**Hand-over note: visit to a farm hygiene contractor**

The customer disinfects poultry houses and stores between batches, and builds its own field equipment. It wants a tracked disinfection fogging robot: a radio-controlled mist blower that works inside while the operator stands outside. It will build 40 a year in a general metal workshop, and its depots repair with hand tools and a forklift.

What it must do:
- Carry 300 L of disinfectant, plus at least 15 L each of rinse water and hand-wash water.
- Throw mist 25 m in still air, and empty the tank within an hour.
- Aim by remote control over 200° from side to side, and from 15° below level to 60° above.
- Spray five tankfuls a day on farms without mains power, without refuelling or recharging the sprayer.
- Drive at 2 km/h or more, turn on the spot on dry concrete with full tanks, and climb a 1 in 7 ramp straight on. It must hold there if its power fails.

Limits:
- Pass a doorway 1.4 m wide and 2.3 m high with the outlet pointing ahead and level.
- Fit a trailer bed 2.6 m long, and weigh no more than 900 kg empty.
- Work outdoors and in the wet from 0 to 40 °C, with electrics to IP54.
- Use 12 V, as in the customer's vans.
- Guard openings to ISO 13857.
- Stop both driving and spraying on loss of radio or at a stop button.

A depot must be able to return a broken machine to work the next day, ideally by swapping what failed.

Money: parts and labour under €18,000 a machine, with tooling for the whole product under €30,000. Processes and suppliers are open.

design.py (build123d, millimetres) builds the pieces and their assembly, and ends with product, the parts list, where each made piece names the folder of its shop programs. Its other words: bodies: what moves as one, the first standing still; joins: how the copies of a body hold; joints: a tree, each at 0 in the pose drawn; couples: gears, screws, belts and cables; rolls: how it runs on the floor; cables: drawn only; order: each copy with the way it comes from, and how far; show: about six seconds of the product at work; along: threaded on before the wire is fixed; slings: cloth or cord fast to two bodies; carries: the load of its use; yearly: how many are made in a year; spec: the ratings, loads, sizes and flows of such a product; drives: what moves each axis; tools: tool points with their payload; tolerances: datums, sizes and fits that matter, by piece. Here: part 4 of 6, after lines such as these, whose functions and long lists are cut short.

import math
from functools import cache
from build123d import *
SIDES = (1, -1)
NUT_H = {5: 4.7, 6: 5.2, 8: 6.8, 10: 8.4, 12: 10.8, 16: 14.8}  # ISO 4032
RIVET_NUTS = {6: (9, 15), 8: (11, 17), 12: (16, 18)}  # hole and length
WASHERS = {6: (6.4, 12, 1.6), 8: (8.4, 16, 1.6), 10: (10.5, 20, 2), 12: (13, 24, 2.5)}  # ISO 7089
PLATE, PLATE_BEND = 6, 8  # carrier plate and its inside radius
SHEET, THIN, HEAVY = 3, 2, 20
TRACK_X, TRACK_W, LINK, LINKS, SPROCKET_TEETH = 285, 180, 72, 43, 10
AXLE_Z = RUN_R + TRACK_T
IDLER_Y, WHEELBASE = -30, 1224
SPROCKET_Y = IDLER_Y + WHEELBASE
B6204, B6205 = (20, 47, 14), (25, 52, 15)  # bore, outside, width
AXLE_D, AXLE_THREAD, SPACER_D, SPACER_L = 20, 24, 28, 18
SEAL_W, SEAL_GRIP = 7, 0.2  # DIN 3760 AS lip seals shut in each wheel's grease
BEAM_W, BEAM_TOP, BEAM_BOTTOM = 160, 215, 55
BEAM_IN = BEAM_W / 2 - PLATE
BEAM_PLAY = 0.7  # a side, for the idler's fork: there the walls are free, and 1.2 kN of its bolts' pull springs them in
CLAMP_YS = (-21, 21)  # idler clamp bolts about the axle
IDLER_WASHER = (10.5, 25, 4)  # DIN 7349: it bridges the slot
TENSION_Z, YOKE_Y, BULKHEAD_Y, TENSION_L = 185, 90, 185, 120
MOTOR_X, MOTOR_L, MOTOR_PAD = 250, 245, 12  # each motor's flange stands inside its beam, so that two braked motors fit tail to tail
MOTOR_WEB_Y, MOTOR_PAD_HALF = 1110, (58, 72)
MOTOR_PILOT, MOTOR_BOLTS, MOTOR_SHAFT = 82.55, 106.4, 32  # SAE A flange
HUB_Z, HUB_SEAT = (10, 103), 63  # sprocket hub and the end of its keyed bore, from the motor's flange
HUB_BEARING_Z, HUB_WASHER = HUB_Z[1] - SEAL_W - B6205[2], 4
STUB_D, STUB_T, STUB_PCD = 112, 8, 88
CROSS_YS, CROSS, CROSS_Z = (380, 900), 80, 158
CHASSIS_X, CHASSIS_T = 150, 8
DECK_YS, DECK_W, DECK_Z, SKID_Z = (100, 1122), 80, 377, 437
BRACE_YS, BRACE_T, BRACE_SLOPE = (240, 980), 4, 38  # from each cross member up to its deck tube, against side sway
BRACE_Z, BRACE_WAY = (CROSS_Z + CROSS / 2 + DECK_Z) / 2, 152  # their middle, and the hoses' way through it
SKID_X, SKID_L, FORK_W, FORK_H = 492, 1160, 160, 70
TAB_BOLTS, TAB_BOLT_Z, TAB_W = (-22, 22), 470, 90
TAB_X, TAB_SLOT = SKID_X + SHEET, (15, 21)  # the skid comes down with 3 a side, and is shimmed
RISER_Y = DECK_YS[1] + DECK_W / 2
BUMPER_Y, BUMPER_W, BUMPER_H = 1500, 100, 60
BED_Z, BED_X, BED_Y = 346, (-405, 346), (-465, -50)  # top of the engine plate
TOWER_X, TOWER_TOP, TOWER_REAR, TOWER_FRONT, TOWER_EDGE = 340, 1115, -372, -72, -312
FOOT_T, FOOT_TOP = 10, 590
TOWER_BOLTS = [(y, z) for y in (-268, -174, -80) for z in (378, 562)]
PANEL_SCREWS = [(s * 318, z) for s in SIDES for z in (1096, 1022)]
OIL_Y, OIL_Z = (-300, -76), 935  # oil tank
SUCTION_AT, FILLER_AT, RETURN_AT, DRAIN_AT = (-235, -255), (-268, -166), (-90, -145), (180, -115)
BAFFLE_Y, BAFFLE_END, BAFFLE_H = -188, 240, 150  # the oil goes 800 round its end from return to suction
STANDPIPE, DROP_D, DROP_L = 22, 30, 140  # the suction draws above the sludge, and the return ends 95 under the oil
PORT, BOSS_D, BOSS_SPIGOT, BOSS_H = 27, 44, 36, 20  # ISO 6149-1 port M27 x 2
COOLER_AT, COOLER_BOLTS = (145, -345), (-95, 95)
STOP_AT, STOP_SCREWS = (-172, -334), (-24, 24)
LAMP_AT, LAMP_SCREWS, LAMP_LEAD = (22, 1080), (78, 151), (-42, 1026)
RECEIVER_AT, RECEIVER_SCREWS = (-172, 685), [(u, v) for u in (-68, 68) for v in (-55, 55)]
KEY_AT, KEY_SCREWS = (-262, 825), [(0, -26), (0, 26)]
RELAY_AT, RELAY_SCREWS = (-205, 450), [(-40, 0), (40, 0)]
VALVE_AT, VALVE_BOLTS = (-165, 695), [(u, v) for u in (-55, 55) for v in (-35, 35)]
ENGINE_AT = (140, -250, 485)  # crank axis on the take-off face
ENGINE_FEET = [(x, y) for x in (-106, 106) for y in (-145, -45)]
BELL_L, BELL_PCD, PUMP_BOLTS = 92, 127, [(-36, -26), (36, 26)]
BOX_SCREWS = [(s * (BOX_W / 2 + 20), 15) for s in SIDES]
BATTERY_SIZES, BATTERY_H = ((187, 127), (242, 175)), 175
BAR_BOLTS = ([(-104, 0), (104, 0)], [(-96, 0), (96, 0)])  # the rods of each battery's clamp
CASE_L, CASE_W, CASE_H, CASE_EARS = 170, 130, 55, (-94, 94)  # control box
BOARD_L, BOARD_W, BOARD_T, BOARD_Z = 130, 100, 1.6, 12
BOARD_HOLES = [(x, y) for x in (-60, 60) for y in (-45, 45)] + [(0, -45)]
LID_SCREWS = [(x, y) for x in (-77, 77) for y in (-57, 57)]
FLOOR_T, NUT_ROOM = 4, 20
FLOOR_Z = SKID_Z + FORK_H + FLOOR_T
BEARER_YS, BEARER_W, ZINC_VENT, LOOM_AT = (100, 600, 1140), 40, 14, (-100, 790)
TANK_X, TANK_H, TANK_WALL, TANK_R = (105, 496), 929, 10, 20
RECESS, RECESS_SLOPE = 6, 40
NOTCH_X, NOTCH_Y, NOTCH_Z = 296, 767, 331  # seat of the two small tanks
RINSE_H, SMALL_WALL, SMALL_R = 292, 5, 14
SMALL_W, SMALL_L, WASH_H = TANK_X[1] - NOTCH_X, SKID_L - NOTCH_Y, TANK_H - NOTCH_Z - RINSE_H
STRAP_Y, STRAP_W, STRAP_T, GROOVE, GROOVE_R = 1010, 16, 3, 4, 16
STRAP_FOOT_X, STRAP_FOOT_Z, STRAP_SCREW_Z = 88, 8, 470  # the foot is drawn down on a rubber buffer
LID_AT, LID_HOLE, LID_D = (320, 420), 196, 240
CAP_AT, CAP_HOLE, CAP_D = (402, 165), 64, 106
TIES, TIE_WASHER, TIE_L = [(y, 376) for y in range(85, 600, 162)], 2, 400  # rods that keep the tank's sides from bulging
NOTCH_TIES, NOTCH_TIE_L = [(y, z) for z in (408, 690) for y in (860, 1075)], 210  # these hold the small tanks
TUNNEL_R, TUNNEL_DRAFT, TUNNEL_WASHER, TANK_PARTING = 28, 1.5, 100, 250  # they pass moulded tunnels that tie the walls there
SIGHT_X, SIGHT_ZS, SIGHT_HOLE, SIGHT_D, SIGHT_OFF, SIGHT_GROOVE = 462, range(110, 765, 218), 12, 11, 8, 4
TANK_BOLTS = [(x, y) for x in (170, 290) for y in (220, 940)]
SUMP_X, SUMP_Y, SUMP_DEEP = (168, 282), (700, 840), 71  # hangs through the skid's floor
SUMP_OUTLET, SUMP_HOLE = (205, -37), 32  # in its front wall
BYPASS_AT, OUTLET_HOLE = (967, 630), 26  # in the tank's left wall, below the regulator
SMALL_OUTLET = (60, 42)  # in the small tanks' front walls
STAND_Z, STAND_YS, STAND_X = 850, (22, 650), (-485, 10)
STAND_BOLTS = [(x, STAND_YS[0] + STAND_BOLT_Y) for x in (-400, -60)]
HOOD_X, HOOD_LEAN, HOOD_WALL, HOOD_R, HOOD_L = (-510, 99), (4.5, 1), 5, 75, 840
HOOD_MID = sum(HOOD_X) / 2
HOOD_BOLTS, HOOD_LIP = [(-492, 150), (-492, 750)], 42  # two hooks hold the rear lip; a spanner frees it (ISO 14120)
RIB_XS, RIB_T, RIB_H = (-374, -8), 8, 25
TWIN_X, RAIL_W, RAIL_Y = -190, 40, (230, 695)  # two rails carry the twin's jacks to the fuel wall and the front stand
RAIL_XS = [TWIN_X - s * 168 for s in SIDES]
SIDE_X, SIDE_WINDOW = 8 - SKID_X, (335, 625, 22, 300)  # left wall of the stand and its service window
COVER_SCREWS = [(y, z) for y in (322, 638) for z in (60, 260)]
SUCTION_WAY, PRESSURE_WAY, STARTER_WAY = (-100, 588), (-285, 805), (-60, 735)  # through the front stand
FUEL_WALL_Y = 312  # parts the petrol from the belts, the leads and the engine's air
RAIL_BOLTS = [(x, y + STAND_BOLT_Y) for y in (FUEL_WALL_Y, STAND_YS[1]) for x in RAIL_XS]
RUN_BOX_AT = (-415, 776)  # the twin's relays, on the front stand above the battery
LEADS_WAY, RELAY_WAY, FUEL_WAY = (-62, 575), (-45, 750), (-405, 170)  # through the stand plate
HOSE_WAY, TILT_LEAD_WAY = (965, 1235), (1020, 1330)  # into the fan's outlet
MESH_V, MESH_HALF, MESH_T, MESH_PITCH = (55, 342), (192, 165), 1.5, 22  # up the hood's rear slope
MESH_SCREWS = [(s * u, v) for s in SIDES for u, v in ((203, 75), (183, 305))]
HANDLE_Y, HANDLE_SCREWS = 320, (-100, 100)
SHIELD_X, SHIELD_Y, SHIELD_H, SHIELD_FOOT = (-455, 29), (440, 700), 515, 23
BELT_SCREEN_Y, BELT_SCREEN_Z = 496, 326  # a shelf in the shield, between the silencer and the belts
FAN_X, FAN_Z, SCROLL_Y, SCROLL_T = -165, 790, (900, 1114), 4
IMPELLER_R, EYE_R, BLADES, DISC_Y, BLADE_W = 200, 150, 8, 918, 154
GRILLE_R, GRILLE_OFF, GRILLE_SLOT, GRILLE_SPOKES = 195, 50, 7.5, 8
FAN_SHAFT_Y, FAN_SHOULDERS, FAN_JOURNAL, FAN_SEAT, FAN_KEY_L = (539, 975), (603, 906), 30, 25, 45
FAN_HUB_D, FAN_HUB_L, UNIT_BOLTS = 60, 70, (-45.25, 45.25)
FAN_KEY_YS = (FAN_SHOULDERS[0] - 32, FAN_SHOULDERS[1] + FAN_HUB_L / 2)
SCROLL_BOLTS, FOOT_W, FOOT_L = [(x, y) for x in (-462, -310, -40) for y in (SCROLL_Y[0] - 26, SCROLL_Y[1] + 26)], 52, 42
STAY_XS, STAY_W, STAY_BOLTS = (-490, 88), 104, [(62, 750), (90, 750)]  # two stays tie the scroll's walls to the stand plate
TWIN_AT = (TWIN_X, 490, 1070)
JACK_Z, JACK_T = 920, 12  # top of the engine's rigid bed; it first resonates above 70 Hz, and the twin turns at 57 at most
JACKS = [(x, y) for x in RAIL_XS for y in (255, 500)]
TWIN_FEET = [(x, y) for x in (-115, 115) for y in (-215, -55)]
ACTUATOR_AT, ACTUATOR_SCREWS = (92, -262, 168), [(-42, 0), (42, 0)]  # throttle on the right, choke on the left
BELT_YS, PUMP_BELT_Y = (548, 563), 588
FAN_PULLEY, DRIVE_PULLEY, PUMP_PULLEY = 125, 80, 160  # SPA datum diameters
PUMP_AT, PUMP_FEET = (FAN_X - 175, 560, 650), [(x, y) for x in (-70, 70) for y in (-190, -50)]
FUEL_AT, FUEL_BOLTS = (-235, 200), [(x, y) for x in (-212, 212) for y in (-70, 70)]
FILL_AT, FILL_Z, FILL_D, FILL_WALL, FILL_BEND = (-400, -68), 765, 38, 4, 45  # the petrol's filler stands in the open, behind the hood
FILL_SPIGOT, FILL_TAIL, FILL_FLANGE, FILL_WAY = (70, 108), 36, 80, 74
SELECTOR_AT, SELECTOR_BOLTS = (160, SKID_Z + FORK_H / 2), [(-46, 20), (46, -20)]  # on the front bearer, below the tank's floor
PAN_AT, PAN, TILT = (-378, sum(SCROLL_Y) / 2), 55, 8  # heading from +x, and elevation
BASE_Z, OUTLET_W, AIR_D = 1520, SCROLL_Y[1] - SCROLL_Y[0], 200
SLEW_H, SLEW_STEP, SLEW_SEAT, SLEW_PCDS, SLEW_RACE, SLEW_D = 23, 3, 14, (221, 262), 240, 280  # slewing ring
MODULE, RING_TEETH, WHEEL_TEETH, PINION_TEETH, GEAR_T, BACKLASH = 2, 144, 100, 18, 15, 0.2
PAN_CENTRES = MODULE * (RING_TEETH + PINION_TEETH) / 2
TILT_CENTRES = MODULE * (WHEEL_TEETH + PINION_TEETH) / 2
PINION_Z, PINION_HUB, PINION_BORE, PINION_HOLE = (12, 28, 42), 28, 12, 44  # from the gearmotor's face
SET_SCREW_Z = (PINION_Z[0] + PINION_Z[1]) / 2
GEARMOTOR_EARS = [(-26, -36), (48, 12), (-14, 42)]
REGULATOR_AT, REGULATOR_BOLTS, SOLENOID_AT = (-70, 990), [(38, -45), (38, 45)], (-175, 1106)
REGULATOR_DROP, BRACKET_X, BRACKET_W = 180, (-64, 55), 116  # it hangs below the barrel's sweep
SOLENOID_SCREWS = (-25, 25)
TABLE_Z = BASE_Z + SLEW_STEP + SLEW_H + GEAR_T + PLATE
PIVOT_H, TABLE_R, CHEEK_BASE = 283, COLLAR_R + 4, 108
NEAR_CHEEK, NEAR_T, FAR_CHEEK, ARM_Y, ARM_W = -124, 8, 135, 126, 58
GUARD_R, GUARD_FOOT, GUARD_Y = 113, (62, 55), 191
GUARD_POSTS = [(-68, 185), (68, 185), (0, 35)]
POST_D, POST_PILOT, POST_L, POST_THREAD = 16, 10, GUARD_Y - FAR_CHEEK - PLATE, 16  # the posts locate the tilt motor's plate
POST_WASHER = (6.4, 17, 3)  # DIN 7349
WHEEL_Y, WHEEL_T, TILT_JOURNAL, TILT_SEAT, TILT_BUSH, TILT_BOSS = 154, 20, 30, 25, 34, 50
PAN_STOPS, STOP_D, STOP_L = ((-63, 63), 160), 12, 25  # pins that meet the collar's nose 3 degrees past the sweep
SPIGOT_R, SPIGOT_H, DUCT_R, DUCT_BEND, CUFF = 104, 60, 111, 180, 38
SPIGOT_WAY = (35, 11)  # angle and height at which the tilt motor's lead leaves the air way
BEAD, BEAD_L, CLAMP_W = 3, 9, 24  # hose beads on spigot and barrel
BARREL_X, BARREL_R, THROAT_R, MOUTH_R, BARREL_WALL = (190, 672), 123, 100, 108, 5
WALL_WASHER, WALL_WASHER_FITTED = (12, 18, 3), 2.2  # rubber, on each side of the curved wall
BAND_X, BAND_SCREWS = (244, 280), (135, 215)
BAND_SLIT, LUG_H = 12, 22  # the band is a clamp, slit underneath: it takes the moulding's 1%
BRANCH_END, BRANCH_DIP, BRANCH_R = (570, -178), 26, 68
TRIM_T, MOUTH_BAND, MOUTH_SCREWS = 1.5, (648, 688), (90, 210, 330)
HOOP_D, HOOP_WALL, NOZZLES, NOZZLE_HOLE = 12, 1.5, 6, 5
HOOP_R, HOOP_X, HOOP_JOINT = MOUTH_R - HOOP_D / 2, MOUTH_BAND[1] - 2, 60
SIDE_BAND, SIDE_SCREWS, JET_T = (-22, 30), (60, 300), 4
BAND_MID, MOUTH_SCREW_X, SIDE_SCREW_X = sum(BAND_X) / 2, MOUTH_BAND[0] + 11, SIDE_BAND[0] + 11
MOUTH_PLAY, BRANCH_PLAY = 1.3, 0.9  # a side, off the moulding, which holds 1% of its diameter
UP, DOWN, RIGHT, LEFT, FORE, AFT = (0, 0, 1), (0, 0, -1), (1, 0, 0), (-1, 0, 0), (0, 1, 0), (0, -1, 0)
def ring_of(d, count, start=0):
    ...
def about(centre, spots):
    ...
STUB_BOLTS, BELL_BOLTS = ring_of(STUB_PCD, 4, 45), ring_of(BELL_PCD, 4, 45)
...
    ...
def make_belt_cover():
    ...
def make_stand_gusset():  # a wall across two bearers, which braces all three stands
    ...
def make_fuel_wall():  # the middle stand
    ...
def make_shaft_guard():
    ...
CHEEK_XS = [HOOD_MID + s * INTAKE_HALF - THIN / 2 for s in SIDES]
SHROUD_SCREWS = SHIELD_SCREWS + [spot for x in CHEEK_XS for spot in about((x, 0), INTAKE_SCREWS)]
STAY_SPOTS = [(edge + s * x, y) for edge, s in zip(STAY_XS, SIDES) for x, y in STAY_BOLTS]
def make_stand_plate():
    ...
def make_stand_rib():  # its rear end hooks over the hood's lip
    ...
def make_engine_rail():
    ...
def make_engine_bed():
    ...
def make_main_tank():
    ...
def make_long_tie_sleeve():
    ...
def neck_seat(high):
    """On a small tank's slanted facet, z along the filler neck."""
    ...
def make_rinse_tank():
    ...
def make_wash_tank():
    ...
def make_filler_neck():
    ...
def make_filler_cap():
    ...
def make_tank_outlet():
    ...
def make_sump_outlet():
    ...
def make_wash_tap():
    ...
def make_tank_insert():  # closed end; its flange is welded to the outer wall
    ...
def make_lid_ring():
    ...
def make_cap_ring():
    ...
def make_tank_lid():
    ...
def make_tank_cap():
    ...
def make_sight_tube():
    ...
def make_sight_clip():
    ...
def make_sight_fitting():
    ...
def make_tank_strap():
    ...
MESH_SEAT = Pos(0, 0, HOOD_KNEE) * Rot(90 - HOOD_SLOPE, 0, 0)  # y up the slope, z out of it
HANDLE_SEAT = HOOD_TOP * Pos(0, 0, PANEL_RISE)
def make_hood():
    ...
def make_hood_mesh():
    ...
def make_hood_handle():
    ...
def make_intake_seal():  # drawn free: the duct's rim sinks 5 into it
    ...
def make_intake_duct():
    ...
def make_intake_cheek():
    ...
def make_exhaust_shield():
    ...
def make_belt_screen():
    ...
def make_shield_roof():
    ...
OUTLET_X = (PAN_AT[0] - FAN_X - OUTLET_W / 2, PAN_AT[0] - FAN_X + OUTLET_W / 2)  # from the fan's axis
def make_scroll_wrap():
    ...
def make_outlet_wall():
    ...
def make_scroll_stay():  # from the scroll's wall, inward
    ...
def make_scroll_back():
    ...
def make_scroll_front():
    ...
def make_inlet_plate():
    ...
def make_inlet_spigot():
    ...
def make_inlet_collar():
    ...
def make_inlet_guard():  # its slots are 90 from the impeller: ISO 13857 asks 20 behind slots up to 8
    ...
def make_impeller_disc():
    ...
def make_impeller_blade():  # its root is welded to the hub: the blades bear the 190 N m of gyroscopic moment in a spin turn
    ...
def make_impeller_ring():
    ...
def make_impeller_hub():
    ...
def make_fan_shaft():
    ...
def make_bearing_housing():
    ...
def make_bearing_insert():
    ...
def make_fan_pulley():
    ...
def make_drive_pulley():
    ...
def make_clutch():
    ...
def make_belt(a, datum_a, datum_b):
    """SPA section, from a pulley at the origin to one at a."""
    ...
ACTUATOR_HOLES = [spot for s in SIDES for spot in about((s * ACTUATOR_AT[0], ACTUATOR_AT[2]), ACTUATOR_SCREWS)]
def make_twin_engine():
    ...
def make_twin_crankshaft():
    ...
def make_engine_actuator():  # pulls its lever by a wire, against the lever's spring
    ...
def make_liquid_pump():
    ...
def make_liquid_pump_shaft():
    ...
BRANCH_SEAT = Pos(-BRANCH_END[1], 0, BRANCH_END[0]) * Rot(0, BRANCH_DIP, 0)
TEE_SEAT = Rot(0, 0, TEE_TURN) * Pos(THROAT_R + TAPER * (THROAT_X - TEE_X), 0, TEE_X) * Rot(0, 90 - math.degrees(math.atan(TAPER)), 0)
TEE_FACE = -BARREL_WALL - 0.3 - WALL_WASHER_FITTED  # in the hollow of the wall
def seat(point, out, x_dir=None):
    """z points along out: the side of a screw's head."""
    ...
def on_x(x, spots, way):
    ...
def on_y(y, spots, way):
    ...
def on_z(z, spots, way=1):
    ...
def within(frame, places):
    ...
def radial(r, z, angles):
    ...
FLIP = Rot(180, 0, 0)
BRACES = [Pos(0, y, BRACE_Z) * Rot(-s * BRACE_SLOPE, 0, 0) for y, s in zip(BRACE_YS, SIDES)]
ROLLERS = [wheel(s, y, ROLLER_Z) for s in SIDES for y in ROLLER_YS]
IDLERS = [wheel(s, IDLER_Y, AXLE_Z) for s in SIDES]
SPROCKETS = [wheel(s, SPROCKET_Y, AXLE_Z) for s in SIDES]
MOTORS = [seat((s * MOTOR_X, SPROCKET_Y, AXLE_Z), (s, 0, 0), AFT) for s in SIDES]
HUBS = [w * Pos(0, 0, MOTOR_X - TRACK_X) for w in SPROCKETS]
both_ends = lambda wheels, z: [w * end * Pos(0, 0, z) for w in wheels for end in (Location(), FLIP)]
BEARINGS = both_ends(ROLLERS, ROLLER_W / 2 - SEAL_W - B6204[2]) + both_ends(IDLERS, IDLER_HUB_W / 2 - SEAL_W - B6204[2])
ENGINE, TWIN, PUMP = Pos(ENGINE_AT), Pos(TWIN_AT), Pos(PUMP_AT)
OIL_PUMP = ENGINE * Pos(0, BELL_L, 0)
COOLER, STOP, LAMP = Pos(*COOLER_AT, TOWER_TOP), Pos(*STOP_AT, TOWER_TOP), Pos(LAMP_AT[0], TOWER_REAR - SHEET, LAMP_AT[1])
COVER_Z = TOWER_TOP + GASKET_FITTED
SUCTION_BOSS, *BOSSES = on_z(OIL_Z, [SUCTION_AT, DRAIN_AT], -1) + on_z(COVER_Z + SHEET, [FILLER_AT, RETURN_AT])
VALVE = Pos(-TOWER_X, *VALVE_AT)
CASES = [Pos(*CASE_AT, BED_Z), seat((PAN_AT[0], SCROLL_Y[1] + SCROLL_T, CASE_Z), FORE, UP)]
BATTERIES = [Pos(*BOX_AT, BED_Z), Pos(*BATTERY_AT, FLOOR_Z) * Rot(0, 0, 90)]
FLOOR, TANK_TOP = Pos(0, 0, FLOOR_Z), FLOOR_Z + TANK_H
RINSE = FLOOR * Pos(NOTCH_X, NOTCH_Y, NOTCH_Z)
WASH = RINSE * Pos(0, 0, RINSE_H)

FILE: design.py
NECKS = [RINSE * neck_seat(RINSE_H), WASH * neck_seat(WASH_H)]
HOOD = Pos(HOOD_MID, 0, STAND_Z)
MESH = HOOD * MESH_SEAT * Pos(0, 0, -HOOD_WALL - MESH_T)
SELECTOR = Pos(SELECTOR_AT[0], SKID_L, SELECTOR_AT[1])
SUMP_PORT = FLOOR * on_y(SUMP_Y[1], [SUMP_OUTLET], 1)[0]
RUN_BOX = Pos(RUN_BOX_AT[0], STAND_YS[1] + FLOOR_T, RUN_BOX_AT[1]) * Rot(0, 0, -90)
FUEL_NECK = Pos(*FILL_AT, STAND_Z)
ACTUATORS = [TWIN * Pos(s * ACTUATOR_AT[0], *ACTUATOR_AT[1:]) for s in SIDES]
along_y = lambda x, y, z: seat((x, y, z), FORE, UP)
fan = lambda y: along_y(FAN_X, y, FAN_Z)
FAN_UNITS = [seat((FAN_X, y, FAN_Z), AFT, UP) for y in (STAND_YS[1], SCROLL_Y[0] - SCROLL_T)]
BASE = Pos(*PAN_AT, BASE_Z)

TURRET = Pos(*PAN_AT, TABLE_Z) * Rot(0, 0, PAN)  # x ahead, the near cheek toward -y
CRADLE = TURRET * Pos(0, 0, PIVOT_H) * Rot(0, -TILT, 0)
BARREL = CRADLE * seat((0, 0, 0), RIGHT, DOWN)
BRANCH = BARREL * BRANCH_SEAT
LUG_Y = BAND_SLIT / 2 + 0.2
LUGS = BARREL * Pos(math.sqrt(ARM_Y ** 2 - LUG_Y ** 2), 0, BAND_MID)
TILT_AXLE = CRADLE * seat((0, ARM_Y, 0), FORE, DOWN)
TILT_WHEEL = CRADLE * seat((0, WHEEL_Y + WHEEL_T, 0), AFT, DOWN)
PAN_DRIVE, TILT_DRIVE = BASE * Pos(PAN_CENTRES, 0, -PLATE), TURRET * seat((0, GUARD_Y + PLATE, PIVOT_H - TILT_CENTRES), AFT, DOWN)
GEARMOTORS = [PAN_DRIVE, TILT_DRIVE * Rot(0, 0, 90)]
meshed = lambda turn, teeth: Rot(0, 0, 180 / PINION_TEETH - turn * teeth / PINION_TEETH)
PINIONS = [PAN_DRIVE * meshed(PAN, RING_TEETH), TILT_DRIVE * meshed(TILT, WHEEL_TEETH)]
HOOP = BARREL * Pos(0, 0, HOOP_X)
REGULATOR = Pos(*REGULATOR_AT, BASE_Z - PLATE - REGULATOR_DROP)
SOLENOID = Pos(*SOLENOID_AT, BASE_Z - PLATE)
JET, TEE = BRANCH * Pos(0, 0, SIDE_BAND[1]), BARREL * TEE_SEAT
PIVOT = TURRET * seat((0, NEAR_CHEEK, PIVOT_H), AFT)
OUTLET_FACE = FAN_X + OUTLET_X[1] + THIN
inside = lambda r, z, angles: [p * FLIP for p in radial(r - BARREL_WALL - 0.2, z, angles)]  # a nut's corners meet the hollow wall

AT = {
    # undercarriage
    "Chassis plate": [Pos(s * CHASSIS_X, 0, 0) for s in SIDES],
    "Cross member": [Pos(0, y, CROSS_Z) for y in CROSS_YS],
    "Chassis brace": BRACES,
    "Brace edge trim": [b * Pos(0, 0, BRACE_T / 2) for b in BRACES],
    "Right beam": [Pos(TRACK_X, 0, 0)],
    "Left beam": [Pos(-TRACK_X, 0, 0)],
    "Motor pad": [Pos(s * (MOTOR_X + MOTOR_PAD / 2), SPROCKET_Y, AXLE_Z) for s in SIDES],
    "Motor web": [Pos(s * (MOTOR_X + TRACK_X - BEAM_IN) / 2, MOTOR_WEB_Y, AXLE_Z) for s in SIDES],
    "Bulkhead": [Pos(s * TRACK_X, BULKHEAD_Y, TENSION_Z) for s in SIDES],
    "Beam web": [Pos(s * TRACK_X, y, TENSION_Z) for s in SIDES for y in CROSS_YS],
    "Track slide": [Pos(s * TRACK_X, IDLER_Y + WHEELBASE / 2, BEAM_TOP) for s in SIDES],
    "Deck tube": [Pos(0, y, (DECK_Z + SKID_Z) / 2) for y in DECK_YS],
    "Deck tab": [Pos(s * (TAB_X + PLATE / 2), y, DECK_Z) for s in SIDES for y in DECK_YS],
    "Bumper riser": [Pos(s * (SKID_X - BUMPER_W / 2), RISER_Y, DECK_Z) for s in SIDES],
    "Bumper arm": [Pos(s * (SKID_X - BUMPER_W / 2), RISER_Y + PLATE, SKID_Z + FORK_H - BUMPER_H / 2) for s in SIDES],
    "Bumper gusset": [Pos(s * (SKID_X - BUMPER_W / 2), RISER_Y + PLATE, DECK_Z) for s in SIDES],
    "Bumper bar": [Pos(0, BUMPER_Y - 35, SKID_Z + FORK_H - BUMPER_H / 2)],
    "Engine plate": [Pos(0, 0, BED_Z)],
    "Tower foot": [Pos(s * (TOWER_X - FOOT_T / 2), 0, 0) for s in SIDES],
    "Tower tie": [Pos(0, -76, BED_Z + 20)],
    "Fork arm": [Pos(s * TRACK_X + k * (BEAM_IN - BEAM_PLAY - HEAVY / 2), IDLER_Y, AXLE_Z) for s in SIDES for k in SIDES],
    "Fork yoke": [Pos(s * TRACK_X, YOKE_Y, TENSION_Z) for s in SIDES],
    "Idler hub": IDLERS,
    "Idler disc": IDLERS,
    "Idler axle": IDLERS,
    "Idler washer": [p for s in SIDES for k in SIDES
                     for p in on_x(s * TRACK_X + k * BEAM_W / 2, [(IDLER_Y + y, AXLE_Z) for y in CLAMP_YS], k)],
    "Tension screw": on_y(YOKE_Y + HEAVY + TENSION_L, [(s * TRACK_X, TENSION_Z) for s in SIDES], 1),
    "Tension nut": on_y(BULKHEAD_Y + HEAVY, [(s * TRACK_X, TENSION_Z) for s in SIDES], 1),
    "Roller": ROLLERS,
    "Roller axle": ROLLERS,
    "Roller bolt": both_ends(ROLLERS, BEAM_W / 2),
    "Wheel bearing outer": BEARINGS,
    "Wheel bearing inner": BEARINGS,
    "Wheel spacer": [b * Pos(0, 0, B6204[2]) for b in BEARINGS],
    "Wheel seal": [b * Pos(0, 0, B6204[2]) for b in BEARINGS],
    "Sprocket": SPROCKETS,
    "Sprocket hub": HUBS,
    "Sprocket bolt": [w * p for w in SPROCKETS for p in on_z(-HEAVY / 2, SPROCKET_BOLTS, -1)],
    "Hub bearing outer": [h * Pos(0, 0, HUB_BEARING_Z) for h in HUBS],
    "Hub bearing inner": [h * Pos(0, 0, HUB_BEARING_Z) for h in HUBS],
    "Hub seal": [h * Pos(0, 0, HUB_Z[1] - SEAL_W) for h in HUBS],
    "Hub washer": [h * Pos(0, 0, HUB_SEAT) for h in HUBS],
    "Hub screw": [h * Pos(0, 0, HUB_SEAT + HUB_WASHER) for h in HUBS],
    "Support stub": [w * Pos(0, 0, BEAM_W / 2) for w in SPROCKETS],
    "Stub washer": [w * p for w in SPROCKETS for p in on_z(BEAM_W / 2 + STUB_T, STUB_BOLTS)],
    "Stub nut": [w * p for w in SPROCKETS for p in on_z(BEAM_IN, STUB_BOLTS, -1)],
    "Track motor": MOTORS,
    "Track motor shaft": HUBS,
    "Motor screw": [m * p for m in MOTORS for p in on_z(-16, [(0, s * MOTOR_BOLTS / 2) for s in SIDES], -1)],
    "Rubber track": [Pos(s * TRACK_X, IDLER_Y, AXLE_Z) for s in SIDES],
    # drive engine and tower
    "Drive engine": [ENGINE],
    "Engine bolt": on_z(BED_Z - PLATE, about(ENGINE_AT, ENGINE_FEET), -1),
    "Engine nut": on_z(BED_Z + 20, about(ENGINE_AT, ENGINE_FEET)),
    "Bell housing bolt": within(ENGINE, on_y(10, BELL_BOLTS, 1)),
    "Oil pump bolt": within(OIL_PUMP, on_y(14, PUMP_BOLTS, 1)),
    "Tower bolt": [p for s in SIDES for p in on_x(s * (TOWER_X + PLATE), TOWER_BOLTS, s)],
    "Oil boss": BOSSES,
    "Oil cover screw": on_z(COVER_Z + SHEET, hatch_screws()),
    "Panel screw": on_y(TOWER_REAR - SHEET, PANEL_SCREWS, -1),
    "Lamp screw": within(LAMP, on_y(-3, [(x, 0) for x in LAMP_SCREWS], -1)),
    "Lamp nut": within(LAMP, on_y(SHEET, [(x, 0) for x in LAMP_SCREWS], 1)),
    "Panel grommet": on_y(TOWER_REAR, [LAMP_LEAD], 1),
    "Cooler elbow": [COOLER * seat((-145, -5, 175), LEFT, DOWN), COOLER * seat((145, -8, 48), RIGHT, (0, -0.75, -0.66))],
    "Cooler bolt": within(COOLER, on_z(-PLATE, [(x, 0) for x in COOLER_BOLTS], -1)),
    "Stop box screw": within(STOP, on_z(-PLATE, [(x, 0) for x in STOP_SCREWS], -1)),
    "Receiver screw": on_x(TOWER_X + PLATE, about(RECEIVER_AT, RECEIVER_SCREWS) + about(KEY_AT, KEY_SCREWS), 1),
    "Valve block bolt": on_x(-TOWER_X - PLATE, about(VALVE_AT, VALVE_BOLTS), -1),
    "Relay box screw": on_x(TOWER_X + PLATE, about(RELAY_AT, RELAY_SCREWS), 1),
    "Battery rod": [b * p for b, bolts in zip(BATTERIES, BAR_BOLTS) for p in on_z(BATTERY_H + SHEET + 8, bolts)],
    "Battery nut": within(BATTERIES[0], on_z(BATTERY_H + SHEET, BAR_BOLTS[0]) + on_z(-PLATE, BAR_BOLTS[0], -1))
    + within(BATTERIES[1], on_z(BATTERY_H + SHEET, BAR_BOLTS[1])),
    "Battery box screw": within(BATTERIES[0], on_z(THIN, BOX_SCREWS)),
    "Control box": CASES,
    "Control box lid": [c * Pos(0, 0, CASE_H) for c in CASES],
    "Controller board": [c * Pos(0, 0, BOARD_Z) for c in CASES],
    "Board screw": [c * p for c in CASES for p in on_z(BOARD_Z + BOARD_T, BOARD_HOLES)],
    "Box lid screw": [c * p for c in CASES for p in on_z(CASE_H + 4, LID_SCREWS)],
    "Carrier box screw": within(CASES[0], on_z(4, [(x, 0) for x in CASE_EARS])),
    "Sprayer box screw": within(CASES[1], on_z(4, [(x, 0) for x in CASE_EARS])),
    "Scroll nut": within(CASES[1], on_z(-SCROLL_T, [(x, 0) for x in CASE_EARS], -1)),
    # skid, tanks and hood
    "Skid bearer": [Pos(0, y, SKID_Z + FORK_H / 2) for y in BEARER_YS[:2]],
    "Rivet nut": [p for s in SIDES for y in DECK_YS for p in on_x(s * SKID_X, [(y + dy, TAB_BOLT_Z) for dy in TAB_BOLTS], -s)],
    "Small rivet nut": on_x(SKID_X, [(STRAP_Y, STRAP_SCREW_Z)], -1) + on_z(STAND_Z, HOOD_BOLTS) + on_z(FLOOR_Z, BATTERY_RODS, -1)
    + on_y(SKID_L, SELECTOR_SCREWS, -1),
    "Floor rivet nut": on_z(FLOOR_Z, FLOOR_BOLTS, -1),
    "Stand nut": on_z(STAND_Z - 2 * FLOOR_T, STAND_BOLTS + RAIL_BOLTS + STAY_SPOTS, -1),
    "Cover screw": within(FLOOR, on_x(SIDE_X - THIN, COVER_SCREWS, -1)),
    "Large grommet": on_z(FLOOR_Z, [LOOM_AT]) + on_y(STAND_YS[1] + FLOOR_T, [STARTER_WAY], 1) + on_z(STAND_Z, [LEADS_WAY]),
    "Suction grommet": on_y(STAND_YS[1] + FLOOR_T, [SUCTION_WAY], 1),
    "Small grommet": on_y(STAND_YS[1] + FLOOR_T, [PRESSURE_WAY], 1) + on_z(STAND_Z, [RELAY_WAY, FUEL_WAY]),
    "Hose grommet": on_x(OUTLET_FACE, [HOSE_WAY], 1),
    "Lead grommet": on_x(OUTLET_FACE, [TILT_LEAD_WAY], 1) + within(TURRET, radial(SPIGOT_R, SPIGOT_WAY[1], SPIGOT_WAY[:1])),
    "Skid shim": [Pos(s * (SKID_X + SHEET / 2), y, TAB_BOLT_Z) for s in SIDES for y in DECK_YS],
    "Skid washer": [p for s in SIDES for y in DECK_YS for p in on_x(s * (TAB_X + PLATE), [(y + dy, TAB_BOLT_Z) for dy in TAB_BOLTS], s)],
    "Tank insert": on_z(FLOOR_Z, TANK_BOLTS) + within(FLOOR, on_x(NOTCH_X, NOTCH_TIES, 1)),
    "Tank washer": on_z(FLOOR_Z - FLOOR_T, TANK_BOLTS, -1),
    "Tank bolt": on_z(FLOOR_Z - 2 * FLOOR_T, TANK_BOLTS, -1),
    "Tank outlet": within(FLOOR, on_x(TANK_X[0], [BYPASS_AT], -1)) + within(RINSE, on_y(SMALL_L, [SMALL_OUTLET], 1)),
    "Wash tap": [WASH * along_y(SMALL_OUTLET[0], SMALL_L, SMALL_OUTLET[1])],
    "Filler neck": NECKS,
    "Sight fitting": [FLOOR * Pos(SIGHT_X, SIGHT_GROOVE, z) for z in SIGHT_ZS[::3]],
    "Sight clip": [FLOOR * Pos(SIGHT_X, SIGHT_GROOVE, z) for z in SIGHT_ZS[1:3]],
    "Tie rod": within(FLOOR, on_x((sum(TANK_X) + TIE_L) / 2, TIES, 1)),
    "Short tie rod": within(FLOOR, on_x(TANK_X[0] - 11, NOTCH_TIES, -1)),
    "Long tie sleeve": within(FLOOR, on_x(TANK_X[0] + RECESS, TIES, 1)),
    "Tunnel washer": within(FLOOR, on_x(TANK_X[0], NOTCH_TIES, -1)),
    "Tie washer": within(FLOOR, on_x(TANK_X[1] - RECESS, TIES, 1) + on_x(TANK_X[0] + RECESS, TIES, -1)),
    "Stand rib": [Pos(x, 0, STAND_Z) for x in RIB_XS],
    "Stand bolt": on_z(STAND_Z, STAND_BOLTS),
    "Engine rail": [Pos(x, 0, STAND_Z + RIB_H / 2) for x in RAIL_XS],
    "Rail bolt": on_z(STAND_Z + RIB_H, RAIL_BOLTS),
    "Scroll stay": [Pos(x, 0, STAND_Z - FLOOR_T - SCROLL_T / 2) * Rot(0, turn, 0) for x, turn in zip(STAY_XS, (0, 180))],
    "Stay washer": on_z(STAND_Z, STAY_SPOTS),
    "Run box screw": on_y(STAND_YS[1], about(RUN_BOX_AT, RELAY_SCREWS), -1),
    "Fuel neck screw": within(FUEL_NECK, on_z(4, FILL_SCREWS)),
    "Filler clamp": [along_y(FILL_AT[0], sum(FILL_SPIGOT) / 2, FILL_Z), FUEL_NECK * Pos(0, 0, -22) * Rot(0, 0, 180)],
    "Hood bolt": on_z(STAND_Z - FLOOR_T, HOOD_BOLTS, -1),
    "Intake cheek": [Pos(x, 0, STAND_Z) for x in CHEEK_XS],
    "Shroud screw": on_z(STAND_Z + THIN, SHROUD_SCREWS),
    "Mesh screw": within(HOOD * MESH_SEAT, on_z(0, MESH_SCREWS)),
    "Mesh nut": within(HOOD * MESH_SEAT, on_z(-HOOD_WALL - MESH_T, MESH_SCREWS, -1)),
    "Handle screw": within(HOOD * HANDLE_SEAT, on_z(-HOOD_WALL, [(x, 0) for x in HANDLE_SCREWS], -1)),
    # fan, sprayer engine and pump
    "Scroll bolt": on_z(FLOOR_Z + SCROLL_T, SCROLL_BOLTS),
    "Inlet screw": on_y(SCROLL_Y[1] + SCROLL_T + THIN, about((FAN_X, FAN_Z), INLET_HOLES), 1),
    "Impeller blade": [fan(DISC_Y + SCROLL_T) * Rot(0, 0, k * 360 / BLADES) for k in range(BLADES)],
    "Fan key": [fan(y) * Pos(FAN_SEAT / 2 - 4, 0, 0) for y in FAN_KEY_YS],
    "Fan bearing housing": FAN_UNITS,
    "Fan bearing insert": FAN_UNITS,
    "Fan bearing bolt": [u * p for u in FAN_UNITS for p in on_z(12, [(0, y) for y in UNIT_BOLTS])],
    "Fan bearing nut": [u * p for u, t in zip(FAN_UNITS, (FLOOR_T, SCROLL_T)) for p in on_z(-t, [(0, y) for y in UNIT_BOLTS], -1)],
    "Insert set screw": [u * seat((FAN_JOURNAL / 2 + 6, 0, 31), RIGHT) for u in FAN_UNITS],
    "End washer": [fan(FAN_SHOULDERS[1] + FAN_HUB_L), fan(FAN_SHAFT_Y[0] - 1) * FLIP, along_y(PUMP_AT[0], PUMP_BELT_Y + 15, PUMP_AT[2]),
                   TWIN * along_y(0, 85, 0), TILT_WHEEL * FLIP],
    "Jack bolt": on_z(STAND_Z - FLOOR_T, JACKS, -1),
    "Jack nut": [p for z in (JACK_Z - JACK_T - NUT_H[16], JACK_Z) for p in on_z(z, JACKS)],
    "Actuator screw": within(TWIN, on_y(ACTUATOR_AT[1] - 3, ACTUATOR_HOLES, -1)),
    "Mount bolt": on_z(JACK_Z + 15, about(TWIN_AT, TWIN_FEET)),
    "Pump foot bolt": on_z(FLOOR_Z + 6, about(PUMP_AT, PUMP_FEET)),
    "Fuel tank bolt": on_z(FLOOR_Z + 8, about(FUEL_AT, FUEL_BOLTS)),
    "Selector screw": on_y(SKID_L + 6, SELECTOR_SCREWS, 1),
    "Fan belt": [Pos(FAN_X, y, FAN_Z) for y in BELT_YS],
    # head
    "Slewing screw": within(BASE, on_z(SLEW_SEAT, SLEW_INNER)),
    "Turntable screw": within(TURRET, on_z(0, SLEW_OUTER)),
    "Pan stop pin": within(TURRET, on_z(0, [(x, PAN_STOPS[1]) for x in PAN_STOPS[0]])),
    "Head motor": GEARMOTORS,
    "Head motor shaft": PINIONS,
    "Pinion": PINIONS,
    "Pinion set screw": [p * seat((PINION_BORE / 2 + 7.5, 0, SET_SCREW_Z), RIGHT) for p in PINIONS],
    "Gearmotor screw": [m * p for m in GEARMOTORS for p in on_z(-8, GEARMOTOR_EARS, -1)],
    "Guard post": within(TURRET, on_y(GUARD_Y - POST_L / 2, GUARD_POSTS, 1)),
    "Grease screw": within(TURRET, on_y(FAR_CHEEK, GREASE_HOLES, -1)),
    "Guard washer": within(TURRET, on_y(FAR_CHEEK, GUARD_POSTS, -1) + on_y(GUARD_Y + PLATE, GUARD_POSTS, 1)),
    "Band lug": [LUGS * Pos(0, s * (LUG_Y + PLATE / 2), 0) for s in SIDES],
    "Clamp bolt": within(LUGS, on_y(LUG_Y + PLATE, [(LUG_H / 2, 0)], 1)),
    "Clamp nut": within(LUGS, on_y(-LUG_Y - PLATE, [(LUG_H / 2, 0)], -1)),
    "Barrel screw": within(BARREL, radial(ARM_Y, BAND_MID, BAND_SCREWS)),
    "Band screw": within(BARREL, radial(MOUTH_R + TRIM_T, MOUTH_SCREW_X, MOUTH_SCREWS))
    + within(BRANCH, radial(BRANCH_R + TRIM_T, SIDE_SCREW_X, SIDE_SCREWS)),
    "Barrel nut": within(BARREL, inside(BARREL_R, BAND_MID, BAND_SCREWS)),
    "Band nut": within(BARREL, inside(MOUTH_R - MOUTH_PLAY, MOUTH_SCREW_X, MOUTH_SCREWS))
    + within(BRANCH, inside(BRANCH_R - BRANCH_PLAY, SIDE_SCREW_X, SIDE_SCREWS)),
    "Nozzle": within(HOOP, on_z(HOOP_D / 2, ring_of(2 * HOOP_R, NOZZLES, 30))) + [JET * Pos(0, 0, JET_T)],
    "Hose elbow": [HOOP * Rot(0, 0, 180) * Pos(HOOP_R, 0, HOOP_D / 2)],
    "Hose tail": [JET * FLIP],
    "Wall washer": [TEE * Pos(0, 0, z) for z in (WALL_WASHER_FITTED - WALL_WASHER[2], TEE_FACE)],
    "Duct clamp": [TURRET * Pos(0, 0, SPIGOT_H - CUFF + CLAMP_W / 2), BARREL * Pos(0, 0, BARREL_X[0] + CUFF - CLAMP_W / 2)],
    "Regulator screw": within(REGULATOR, on_z(PLATE, REGULATOR_BOLTS))
    + on_z(BASE_Z, about(SOLENOID_AT, [(x, 10) for x in SOLENOID_SCREWS])),
}
AT["End screw"] = [w * Pos(0, 0, 3) for w in AT["End washer"]]
AT["Tie nut"] = [w * Pos(0, 0, TIE_WASHER) for w in AT["Tie washer"] + AT["Tunnel washer"]]
AT["Post bolt"], AT["Guard screw"] = ([w * Pos(0, 0, POST_WASHER[2]) for w in AT["Guard washer"][k:k + 3]] for k in (0, 3))
AT["Stub bolt"] = [w * Pos(0, 0, WASHERS[10][2]) for w in AT["Stub washer"]]
AT["Idler bolt"] = [w * Pos(0, 0, IDLER_WASHER[2]) for w in AT["Idler washer"]]
AT["Skid bolt"] = [w * Pos(0, 0, WASHERS[12][2]) for w in AT["Skid washer"]]
AT["Stay bolt"] = [w * Pos(0, 0, WASHERS[8][2]) for w in AT["Stay washer"]]


def copies(name, piece):
    return [place * piece for place in AT[name]]


if __name__ == "__main__":
    assembly = Compound(children=[
        *copies("Chassis plate", make_chassis_plate()),  # Chassis plate
        *copies("Cross member", make_cross_member()),  # Cross member
        *copies("Chassis brace", make_chassis_brace()),  # Chassis brace
        *copies("Brace edge trim", make_grommet(BRACE_WAY, BRACE_T)),  # Brace edge trim
        *copies("Right beam", make_right_beam()),  # Right beam
        *copies("Left beam", make_left_beam()),  # Left beam
        *copies("Motor pad", make_motor_pad()),  # Motor pad
        *copies("Motor web", make_motor_web()),  # Motor web
        *copies("Bulkhead", make_bulkhead()),  # Bulkhead
        *copies("Beam web", make_beam_web()),  # Beam web
        *copies("Track slide", make_track_slide()),  # Track slide
        *copies("Deck tube", make_deck_tube()),  # Deck tube
        *copies("Deck tab", make_deck_tab()),  # Deck tab
        *copies("Bumper riser", make_bumper_riser()),  # Bumper riser
        *copies("Bumper arm", make_bumper_arm()),  # Bumper arm
        *copies("Bumper gusset", make_bumper_gusset()),  # Bumper gusset
        *copies("Bumper bar", make_bumper_bar()),  # Bumper bar
        *copies("Engine plate", make_engine_plate()),  # Engine plate
        *copies("Tower foot", make_tower_foot()),  # Tower foot
        *copies("Tower tie", make_tower_tie()),  # Tower tie
        *copies("Fork arm", make_fork_arm()),  # Fork arm
        *copies("Fork yoke", make_fork_yoke()),  # Fork yoke
        *copies("Idler hub", make_idler_hub()),  # Idler hub
        *copies("Idler disc", make_idler_disc()),  # Idler disc
        *copies("Idler axle", make_idler_axle()),  # Idler axle
        *copies("Idler washer", make_ring(*IDLER_WASHER)),  # Idler washer
        *copies("Idler bolt", make_hex_bolt(10, 30)),  # Idler bolt
        *copies("Tension screw", make_hex_bolt(16, TENSION_L)),  # Tension screw
        *copies("Tension nut", make_nut(16)),  # Tension nut
        *copies("Roller", make_roller()),  # Roller
        *copies("Roller axle", make_roller_axle()),  # Roller axle
        *copies("Roller bolt", make_hex_bolt(12, 25)),  # Roller bolt
        *copies("Wheel bearing outer", make_outer_ring(B6204)),  # Wheel bearing outer
        *copies("Wheel bearing inner", make_inner_ring(B6204)),  # Wheel bearing inner
        *copies("Wheel spacer", make_wheel_spacer()),  # Wheel spacer
        *copies("Wheel seal", make_lip_seal(SPACER_D, B6204[1])),  # Wheel seal
        *copies("Sprocket", make_sprocket()),  # Sprocket
        *copies("Sprocket hub", make_sprocket_hub()),  # Sprocket hub
        *copies("Sprocket bolt", make_hex_bolt(10, 35)),  # Sprocket bolt
        *copies("Hub bearing outer", make_outer_ring(B6205)),  # Hub bearing outer
        *copies("Hub bearing inner", make_inner_ring(B6205)),  # Hub bearing inner
        *copies("Hub seal", make_lip_seal(*B6205[:2])),  # Hub seal
        *copies("Hub washer", make_ring(8.4, 42, HUB_WASHER)),  # Hub washer
        *copies("Hub screw", make_cap_screw(8, 20)),  # Hub screw
        *copies("Support stub", make_support_stub()),  # Support stub
        *copies("Stub washer", make_ring(*WASHERS[10])),  # Stub washer
        *copies("Stub bolt", make_hex_bolt(10, 25)),  # Stub bolt
        *copies("Stub nut", make_nut(10)),  # Stub nut
        *copies("Track motor", make_track_motor()),  # Track motor
        *copies("Track motor shaft", make_track_motor_shaft()),  # Track motor shaft
        *copies("Motor screw", make_cap_screw(12, 30)),  # Motor screw
        *copies("Rubber track", make_track()),  # Rubber track
        ENGINE * make_engine_block(),  # Drive engine-1
        ENGINE * make_engine_cowl(),  # Drive engine cowl-1
        ENGINE * make_crankshaft(50),  # Drive engine crankshaft-1
        *copies("Engine bolt", make_hex_bolt(10, 40)),  # Engine bolt
        *copies("Engine nut", make_nut(10, lock=True)),  # Engine nut
        ENGINE * make_coupling(),  # Jaw coupling-1
        ENGINE * make_bell_housing(),  # Bell housing-1
        *copies("Bell housing bolt", make_cap_screw(8, 25)),  # Bell housing bolt
        OIL_PUMP * make_oil_pump(),  # Oil pump-1
        OIL_PUMP * make_oil_pump_shaft(),  # Oil pump shaft-1
        *copies("Oil pump bolt", make_cap_screw(8, 25)),  # Oil pump bolt
        Pos(TOWER_X, 0, 0) * make_right_tower_plate(),  # Right tower plate-1
        Pos(-TOWER_X, 0, 0) * make_left_tower_plate(),  # Left tower plate-1
        *copies("Tower bolt", make_hex_bolt(10, 16)),  # Tower bolt

        Pos(0, 0, OIL_Z) * make_oil_trough(),  # Oil trough-1
        Pos(0, 0, TOWER_TOP) * make_oil_tank_lid(),  # Oil tank lid-1
        *copies("Oil boss", make_oil_boss()),  # Oil boss
        SUCTION_BOSS * make_suction_boss(),  # Suction boss-1
        Pos(0, BAFFLE_Y, OIL_Z + SHEET) * make_oil_baffle(),  # Oil baffle-1
        Pos(*SUCTION_AT, OIL_Z + STANDPIPE) * make_suction_strainer(),  # Suction strainer-1
        Pos(0, 0, TOWER_TOP) * make_oil_gasket(),  # Oil gasket-1
        Pos(0, 0, COVER_Z) * make_oil_cover(),  # Oil cover-1
        Pos(*RETURN_AT, COVER_Z) * make_drop_pipe(),  # Drop pipe-1
        *copies("Oil cover screw", make_button_screw(6, 12)),  # Oil cover screw
        BOSSES[0] * Pos(0, 0, BOSS_H) * make_drain_plug(),  # Drain plug-1
        Pos(0, 0, OIL_Z) * make_silencer_screen(),  # Silencer screen-1
        Pos(-150, -170, OIL_Z) * make_heat_shield(),  # Heat shield-1
        Pos(0, TOWER_REAR, 0) * make_tower_panel(),  # Tower panel-1
        *copies("Panel screw", make_button_screw(6, 10)),  # Panel screw
        SUCTION_BOSS * Pos(0, 0, BOSS_H) * make_ball_valve(),  # Suction valve-1
        BOSSES[1] * Pos(0, 0, BOSS_H) * make_oil_breather(),  # Oil breather-1
        BOSSES[2] * Pos(0, 0, BOSS_H) * make_return_filter(),  # Return filter-1
        COOLER * make_oil_cooler(),  # Oil cooler-1
        *copies("Cooler elbow", make_cooler_elbow()),  # Cooler elbow
        COOLER * seat((145, 0, 100), RIGHT, DOWN) * make_thermostat(),  # Cooler thermostat-1
        *copies("Cooler bolt", make_hex_bolt(8, 16)),  # Cooler bolt
        VALVE * make_valve_block(),  # Valve block-1
        *copies("Valve block bolt", make_hex_bolt(8, 20)),  # Valve block bolt
        STOP * make_stop_box(),  # Stop box-1
        STOP * make_stop_box_lid(),  # Stop box lid-1
        STOP * make_stop_button(),  # Emergency stop button-1
        *copies("Stop box screw", make_cap_screw(5, 16)),  # Stop box screw
        LAMP * make_work_lamp(),  # Work lamp-1
        LAMP * make_lamp_lens(),  # Lamp lens-1
        *copies("Lamp screw", make_button_screw(6, 16)),  # Lamp screw
        *copies("Lamp nut", make_nut(6, lock=True)),  # Lamp nut
        *copies("Panel grommet", make_grommet(6, SHEET)),  # Panel grommet
        Pos(TOWER_X, *RECEIVER_AT) * make_receiver(),  # Radio receiver-1
        Pos(TOWER_X, *KEY_AT) * make_key_switch(),  # Key switch-1
        *copies("Receiver screw", make_button_screw(5, 16)),  # Receiver screw
        Pos(TOWER_X - FOOT_T, *RELAY_AT) * make_relay_box(),  # Relay box-1
        *copies("Relay box screw", make_button_screw(5, 25)),  # Relay box screw
        BATTERIES[0] * make_battery(*BATTERY_SIZES[0]),  # Carrier battery-1
        BATTERIES[1] * Rot(0, 0, -90) * make_battery(*BATTERY_SIZES[1]),  # Sprayer battery-1
        BATTERIES[0] * Pos(0, 0, BATTERY_H) * make_carrier_battery_clamp(),  # Carrier battery clamp-1
        BATTERIES[1] * Pos(0, 0, BATTERY_H) * make_sprayer_battery_clamp(),  # Sprayer battery clamp-1
        *copies("Battery rod", make_rod(6, 200)),  # Battery rod
        *copies("Battery nut", make_nut(6, lock=True)),  # Battery nut
        BATTERIES[0] * make_battery_box(),  # Battery box-1
        BATTERIES[0] * make_battery_box_lid(),  # Battery box lid-1
        *copies("Battery box screw", make_button_screw(6, 10)),  # Battery box screw
        *copies("Control box", make_control_box()),  # Control box
        *copies("Controller board", make_controller_board()),  # Controller board
        *copies("Board screw", make_cap_screw(3, 8)),  # Board screw
        *copies("Control box lid", make_control_box_lid()),  # Control box lid
        *copies("Box lid screw", make_cap_screw(4, 12)),  # Box lid screw
        *copies("Carrier box screw", make_cap_screw(6, 12)),  # Carrier box screw
        *copies("Sprayer box screw", make_cap_screw(6, 16)),  # Sprayer box screw
        Pos(SKID_X - FORK_W / 2, 0, SKID_Z + FORK_H / 2) * make_right_fork_tube(),  # Right fork tube-1
        Pos(FORK_W / 2 - SKID_X, 0, SKID_Z + FORK_H / 2) * make_left_fork_tube(),  # Left fork tube-1
        *copies("Skid bearer", make_skid_bearer()),  # Skid bearer
        Pos(0, BEARER_YS[2], SKID_Z + FORK_H / 2) * make_front_bearer(),  # Front bearer-1
        FLOOR * make_skid_floor(),  # Skid floor-1
        FLOOR * Pos(0, STAND_YS[0], 0) * make_rear_stand(),  # Rear stand-1
        FLOOR * Pos(0, STAND_YS[1], 0) * make_front_stand(),  # Front stand-1
        FLOOR * Pos(SIDE_X, 0, 0) * make_stand_side(),  # Stand side-1
        FLOOR * Pos(STAND_X[1], 0, 0) * make_stand_gusset(),  # Stand gusset-1
        FLOOR * Pos(0, FUEL_WALL_Y, 0) * make_fuel_wall(),  # Fuel wall-1
        fan(STAND_YS[1] + FLOOR_T) * make_shaft_guard(),  # Shaft guard-1
        *copies("Floor rivet nut", make_ring(8, *RIVET_NUTS[8])),  # Floor rivet nut
        *copies("Stand nut", make_nut(8)),  # Stand nut
        FLOOR * Pos(SIDE_X, 0, 0) * make_belt_cover(),  # Belt cover-1
        *copies("Cover screw", make_button_screw(4, 8)),  # Cover screw
        *copies("Large grommet", make_grommet(24, FLOOR_T)),  # Large grommet
        *copies("Suction grommet", make_grommet(30, FLOOR_T)),  # Suction grommet
        *copies("Small grommet", make_grommet(14, FLOOR_T)),  # Small grommet
        *copies("Rivet nut", make_ring(12, *RIVET_NUTS[12])),  # Rivet nut
        *copies("Small rivet nut", make_ring(6, *RIVET_NUTS[6])),  # Small rivet nut
        *copies("Skid shim", make_skid_shim()),  # Skid shim
        *copies("Skid washer", make_ring(*WASHERS[12])),  # Skid washer
        *copies("Skid bolt", make_hex_bolt(12, 30)),  # Skid bolt
        FLOOR * make_main_tank(),  # Main tank-1
        *copies("Tank insert", make_tank_insert()),  # Tank insert
        *copies("Tank washer", make_ring(8.4, 70, FLOOR_T)),  # Tank washer
        *copies("Tank bolt", make_hex_bolt(8, 16)),  # Tank bolt
        RINSE * make_rinse_tank(),  # Rinse tank-1
        WASH * make_wash_tank(),  # Wash tank-1
        NECKS[0] * make_filler_neck(),  # Rinse neck-1
        NECKS[1] * make_filler_neck(),  # Wash neck-1
        *copies("Filler neck", make_filler_cap()),  # Filler cap
        *copies("Tank outlet", make_tank_outlet()),  # Tank outlet
        SUMP_PORT * make_sump_outlet(),  # Sump outlet-1
        *copies("Wash tap", make_wash_tap()),  # Wash tap
        Pos(*LID_AT, TANK_TOP) * make_lid_ring(),  # Lid ring-1
        Pos(*CAP_AT, TANK_TOP) * make_cap_ring(),  # Cap ring-1
        *copies("Tie rod", make_rod(8, TIE_L)),  # Tie rod
        *copies("Short tie rod", make_rod(8, NOTCH_TIE_L)),  # Short tie rod
        *copies("Long tie sleeve", make_long_tie_sleeve()),  # Long tie sleeve
        *copies("Tunnel washer", make_ring(8.4, TUNNEL_WASHER, TIE_WASHER)),  # Tunnel washer
        *copies("Tie washer", make_ring(8.4, 40, TIE_WASHER)),  # Tie washer
        *copies("Tie nut", make_nut(8)),  # Tie nut
        Pos(*LID_AT, TANK_TOP) * make_tank_lid(),  # Tank lid-1
        Pos(*CAP_AT, TANK_TOP) * make_tank_cap(),  # Tank cap-1
        FLOOR * Pos(SIGHT_X, SIGHT_GROOVE, 0) * make_sight_tube(),  # Sight tube-1
        *copies("Sight fitting", make_sight_fitting()),  # Sight fitting
        *copies("Sight clip", make_sight_clip()),  # Sight clip
        FLOOR * Pos(0, STRAP_Y, 0) * make_tank_strap(),  # Tank strap-1
        Pos(STRAP_FOOT_X, STRAP_Y, FLOOR_Z) * make_ring(8.4, 16, STRAP_FOOT_Z),  # Strap buffer-1
        Pos(STRAP_FOOT_X, STRAP_Y, FLOOR_Z + STRAP_FOOT_Z + STRAP_T) * make_hex_bolt(8, 25),  # Strap bolt-1
        seat((SKID_X + STRAP_T, STRAP_Y, STRAP_SCREW_Z), RIGHT) * make_button_screw(6, 16),  # Strap screw-1
        Pos(0, 0, STAND_Z) * make_stand_plate(),  # Stand plate-1
        *copies("Stand rib", make_stand_rib()),  # Stand rib
        *copies("Stand bolt", make_hex_bolt(8, 16)),  # Stand bolt
        *copies("Engine rail", make_engine_rail()),  # Engine rail
        *copies("Rail bolt", make_hex_bolt(8, 45)),  # Rail bolt
        *copies("Scroll stay", make_scroll_stay()),  # Scroll stay
        *copies("Stay washer", make_ring(*WASHERS[8])),  # Stay washer
        *copies("Stay bolt", make_hex_bolt(8, 20)),  # Stay bolt
        RUN_BOX * make_relay_box(),  # Sprayer relay box-1
        *copies("Run box screw", make_cap_screw(5, 12)),  # Run box screw
        HOOD * make_hood(),  # Hood-1
        MESH * make_hood_mesh(),  # Hood mesh-1
        *copies("Mesh screw", make_button_screw(5, 16)),  # Mesh screw
        *copies("Mesh nut", make_nut(5, lock=True)),  # Mesh nut
        HOOD * HANDLE_SEAT * make_hood_handle(),  # Hood handle-1
        *copies("Handle screw", make_cap_screw(6, 12)),  # Handle screw
        *copies("Hood bolt", make_hex_bolt(6, 16)),  # Hood bolt
        MESH * make_intake_seal(),  # Intake seal-1
        HOOD * make_intake_duct(),  # Intake duct-1
        *copies("Intake cheek", make_intake_cheek()),  # Intake cheek
        Pos(0, 0, STAND_Z) * make_exhaust_shield(),  # Exhaust shield-1
        Pos(0, 0, STAND_Z + SHIELD_H) * make_shield_roof(),  # Shield roof-1
        Pos(0, 0, STAND_Z + BELT_SCREEN_Z) * make_belt_screen(),  # Belt screen-1
        *copies("Shroud screw", make_button_screw(5, 8)),  # Shroud screw
        Pos(FAN_X, SCROLL_Y[0], FAN_Z) * make_scroll_back(),  # Scroll back-1
        Pos(FAN_X, SCROLL_Y[0], FAN_Z) * make_scroll_wrap(),  # Scroll wrap-1
        Pos(FAN_X + OUTLET_X[1], SCROLL_Y[0], FAN_Z) * make_outlet_wall(),  # Outlet wall-1
        Pos(FAN_X, SCROLL_Y[1], FAN_Z) * make_scroll_front(),  # Scroll front-1
        *copies("Scroll nut", make_nut(6)),  # Scroll nut
        *copies("Hose grommet", make_grommet(12, THIN)),  # Hose grommet
        *copies("Lead grommet", make_grommet(6, THIN)),  # Lead grommet
        *copies("Scroll bolt", make_hex_bolt(8, 16)),  # Scroll bolt
        fan(SCROLL_Y[1] + SCROLL_T) * make_inlet_plate(),  # Inlet plate-1
        fan(SCROLL_Y[1] + SCROLL_T) * make_inlet_spigot(),  # Inlet spigot-1
        fan(SCROLL_Y[1] + SCROLL_T + THIN) * make_inlet_collar(),  # Inlet collar-1
        fan(SCROLL_Y[1] + SCROLL_T + THIN + GRILLE_OFF) * make_inlet_guard(),  # Inlet guard-1
        *copies("Inlet screw", make_button_screw(4, 8)),  # Inlet screw
        fan(FAN_SHOULDERS[1]) * make_impeller_hub(),  # Impeller hub-1
        fan(DISC_Y) * make_impeller_disc(),  # Impeller disc-1
        *copies("Impeller blade", make_impeller_blade()),  # Impeller blade
        fan(DISC_Y + SCROLL_T + BLADE_W) * make_impeller_ring(),  # Impeller ring-1
        fan(FAN_SHAFT_Y[0]) * make_fan_shaft(),  # Fan shaft-1
        *copies("Fan key", make_key(8, 7, FAN_KEY_L)),  # Fan key
        *copies("Fan bearing housing", make_bearing_housing()),  # Fan bearing housing
        *copies("Fan bearing insert", make_bearing_insert()),  # Fan bearing insert
        *copies("Fan bearing bolt", make_hex_bolt(10, 30)),  # Fan bearing bolt
        *copies("Fan bearing nut", make_nut(10, lock=True)),  # Fan bearing nut
        *copies("Insert set screw", make_set_screw(6, 6)),  # Insert set screw
        fan(FAN_SHAFT_Y[0] - 1) * make_fan_pulley(),  # Fan pulley-1
        fan(PUMP_BELT_Y) * make_drive_pulley(),  # Drive pulley-1
        *copies("End washer", make_ring(8.4, 32, 3)),  # End washer
        *copies("End screw", make_hex_bolt(8, 20)),  # End screw
        Pos(0, 0, JACK_Z) * make_engine_bed(),  # Engine bed-1
        *copies("Jack bolt", make_hex_bolt(16, 120)),  # Jack bolt
        *copies("Jack nut", make_nut(16)),  # Jack nut
        TWIN * make_twin_engine(),  # Sprayer engine-1
        TWIN * make_twin_crankshaft(),  # Sprayer engine crankshaft-1
        ACTUATORS[0] * make_engine_actuator(),  # Throttle actuator-1
        ACTUATORS[1] * make_engine_actuator(),  # Choke solenoid-1
        *copies("Actuator screw", make_cap_screw(6, 10)),  # Actuator screw
        *copies("Mount bolt", make_hex_bolt(8, 25)),  # Mount bolt
        TWIN * along_y(0, 0, 0) * make_clutch(),  # Centrifugal clutch-1
        *copies("Fan belt", make_belt((TWIN_X - FAN_X, TWIN_AT[2] - FAN_Z), FAN_PULLEY, FAN_PULLEY)),  # Fan belt
        PUMP * make_liquid_pump(),  # Liquid pump-1
        PUMP * make_liquid_pump_shaft(),  # Liquid pump shaft-1
        *copies("Pump foot bolt", make_hex_bolt(8, 20)),  # Pump foot bolt
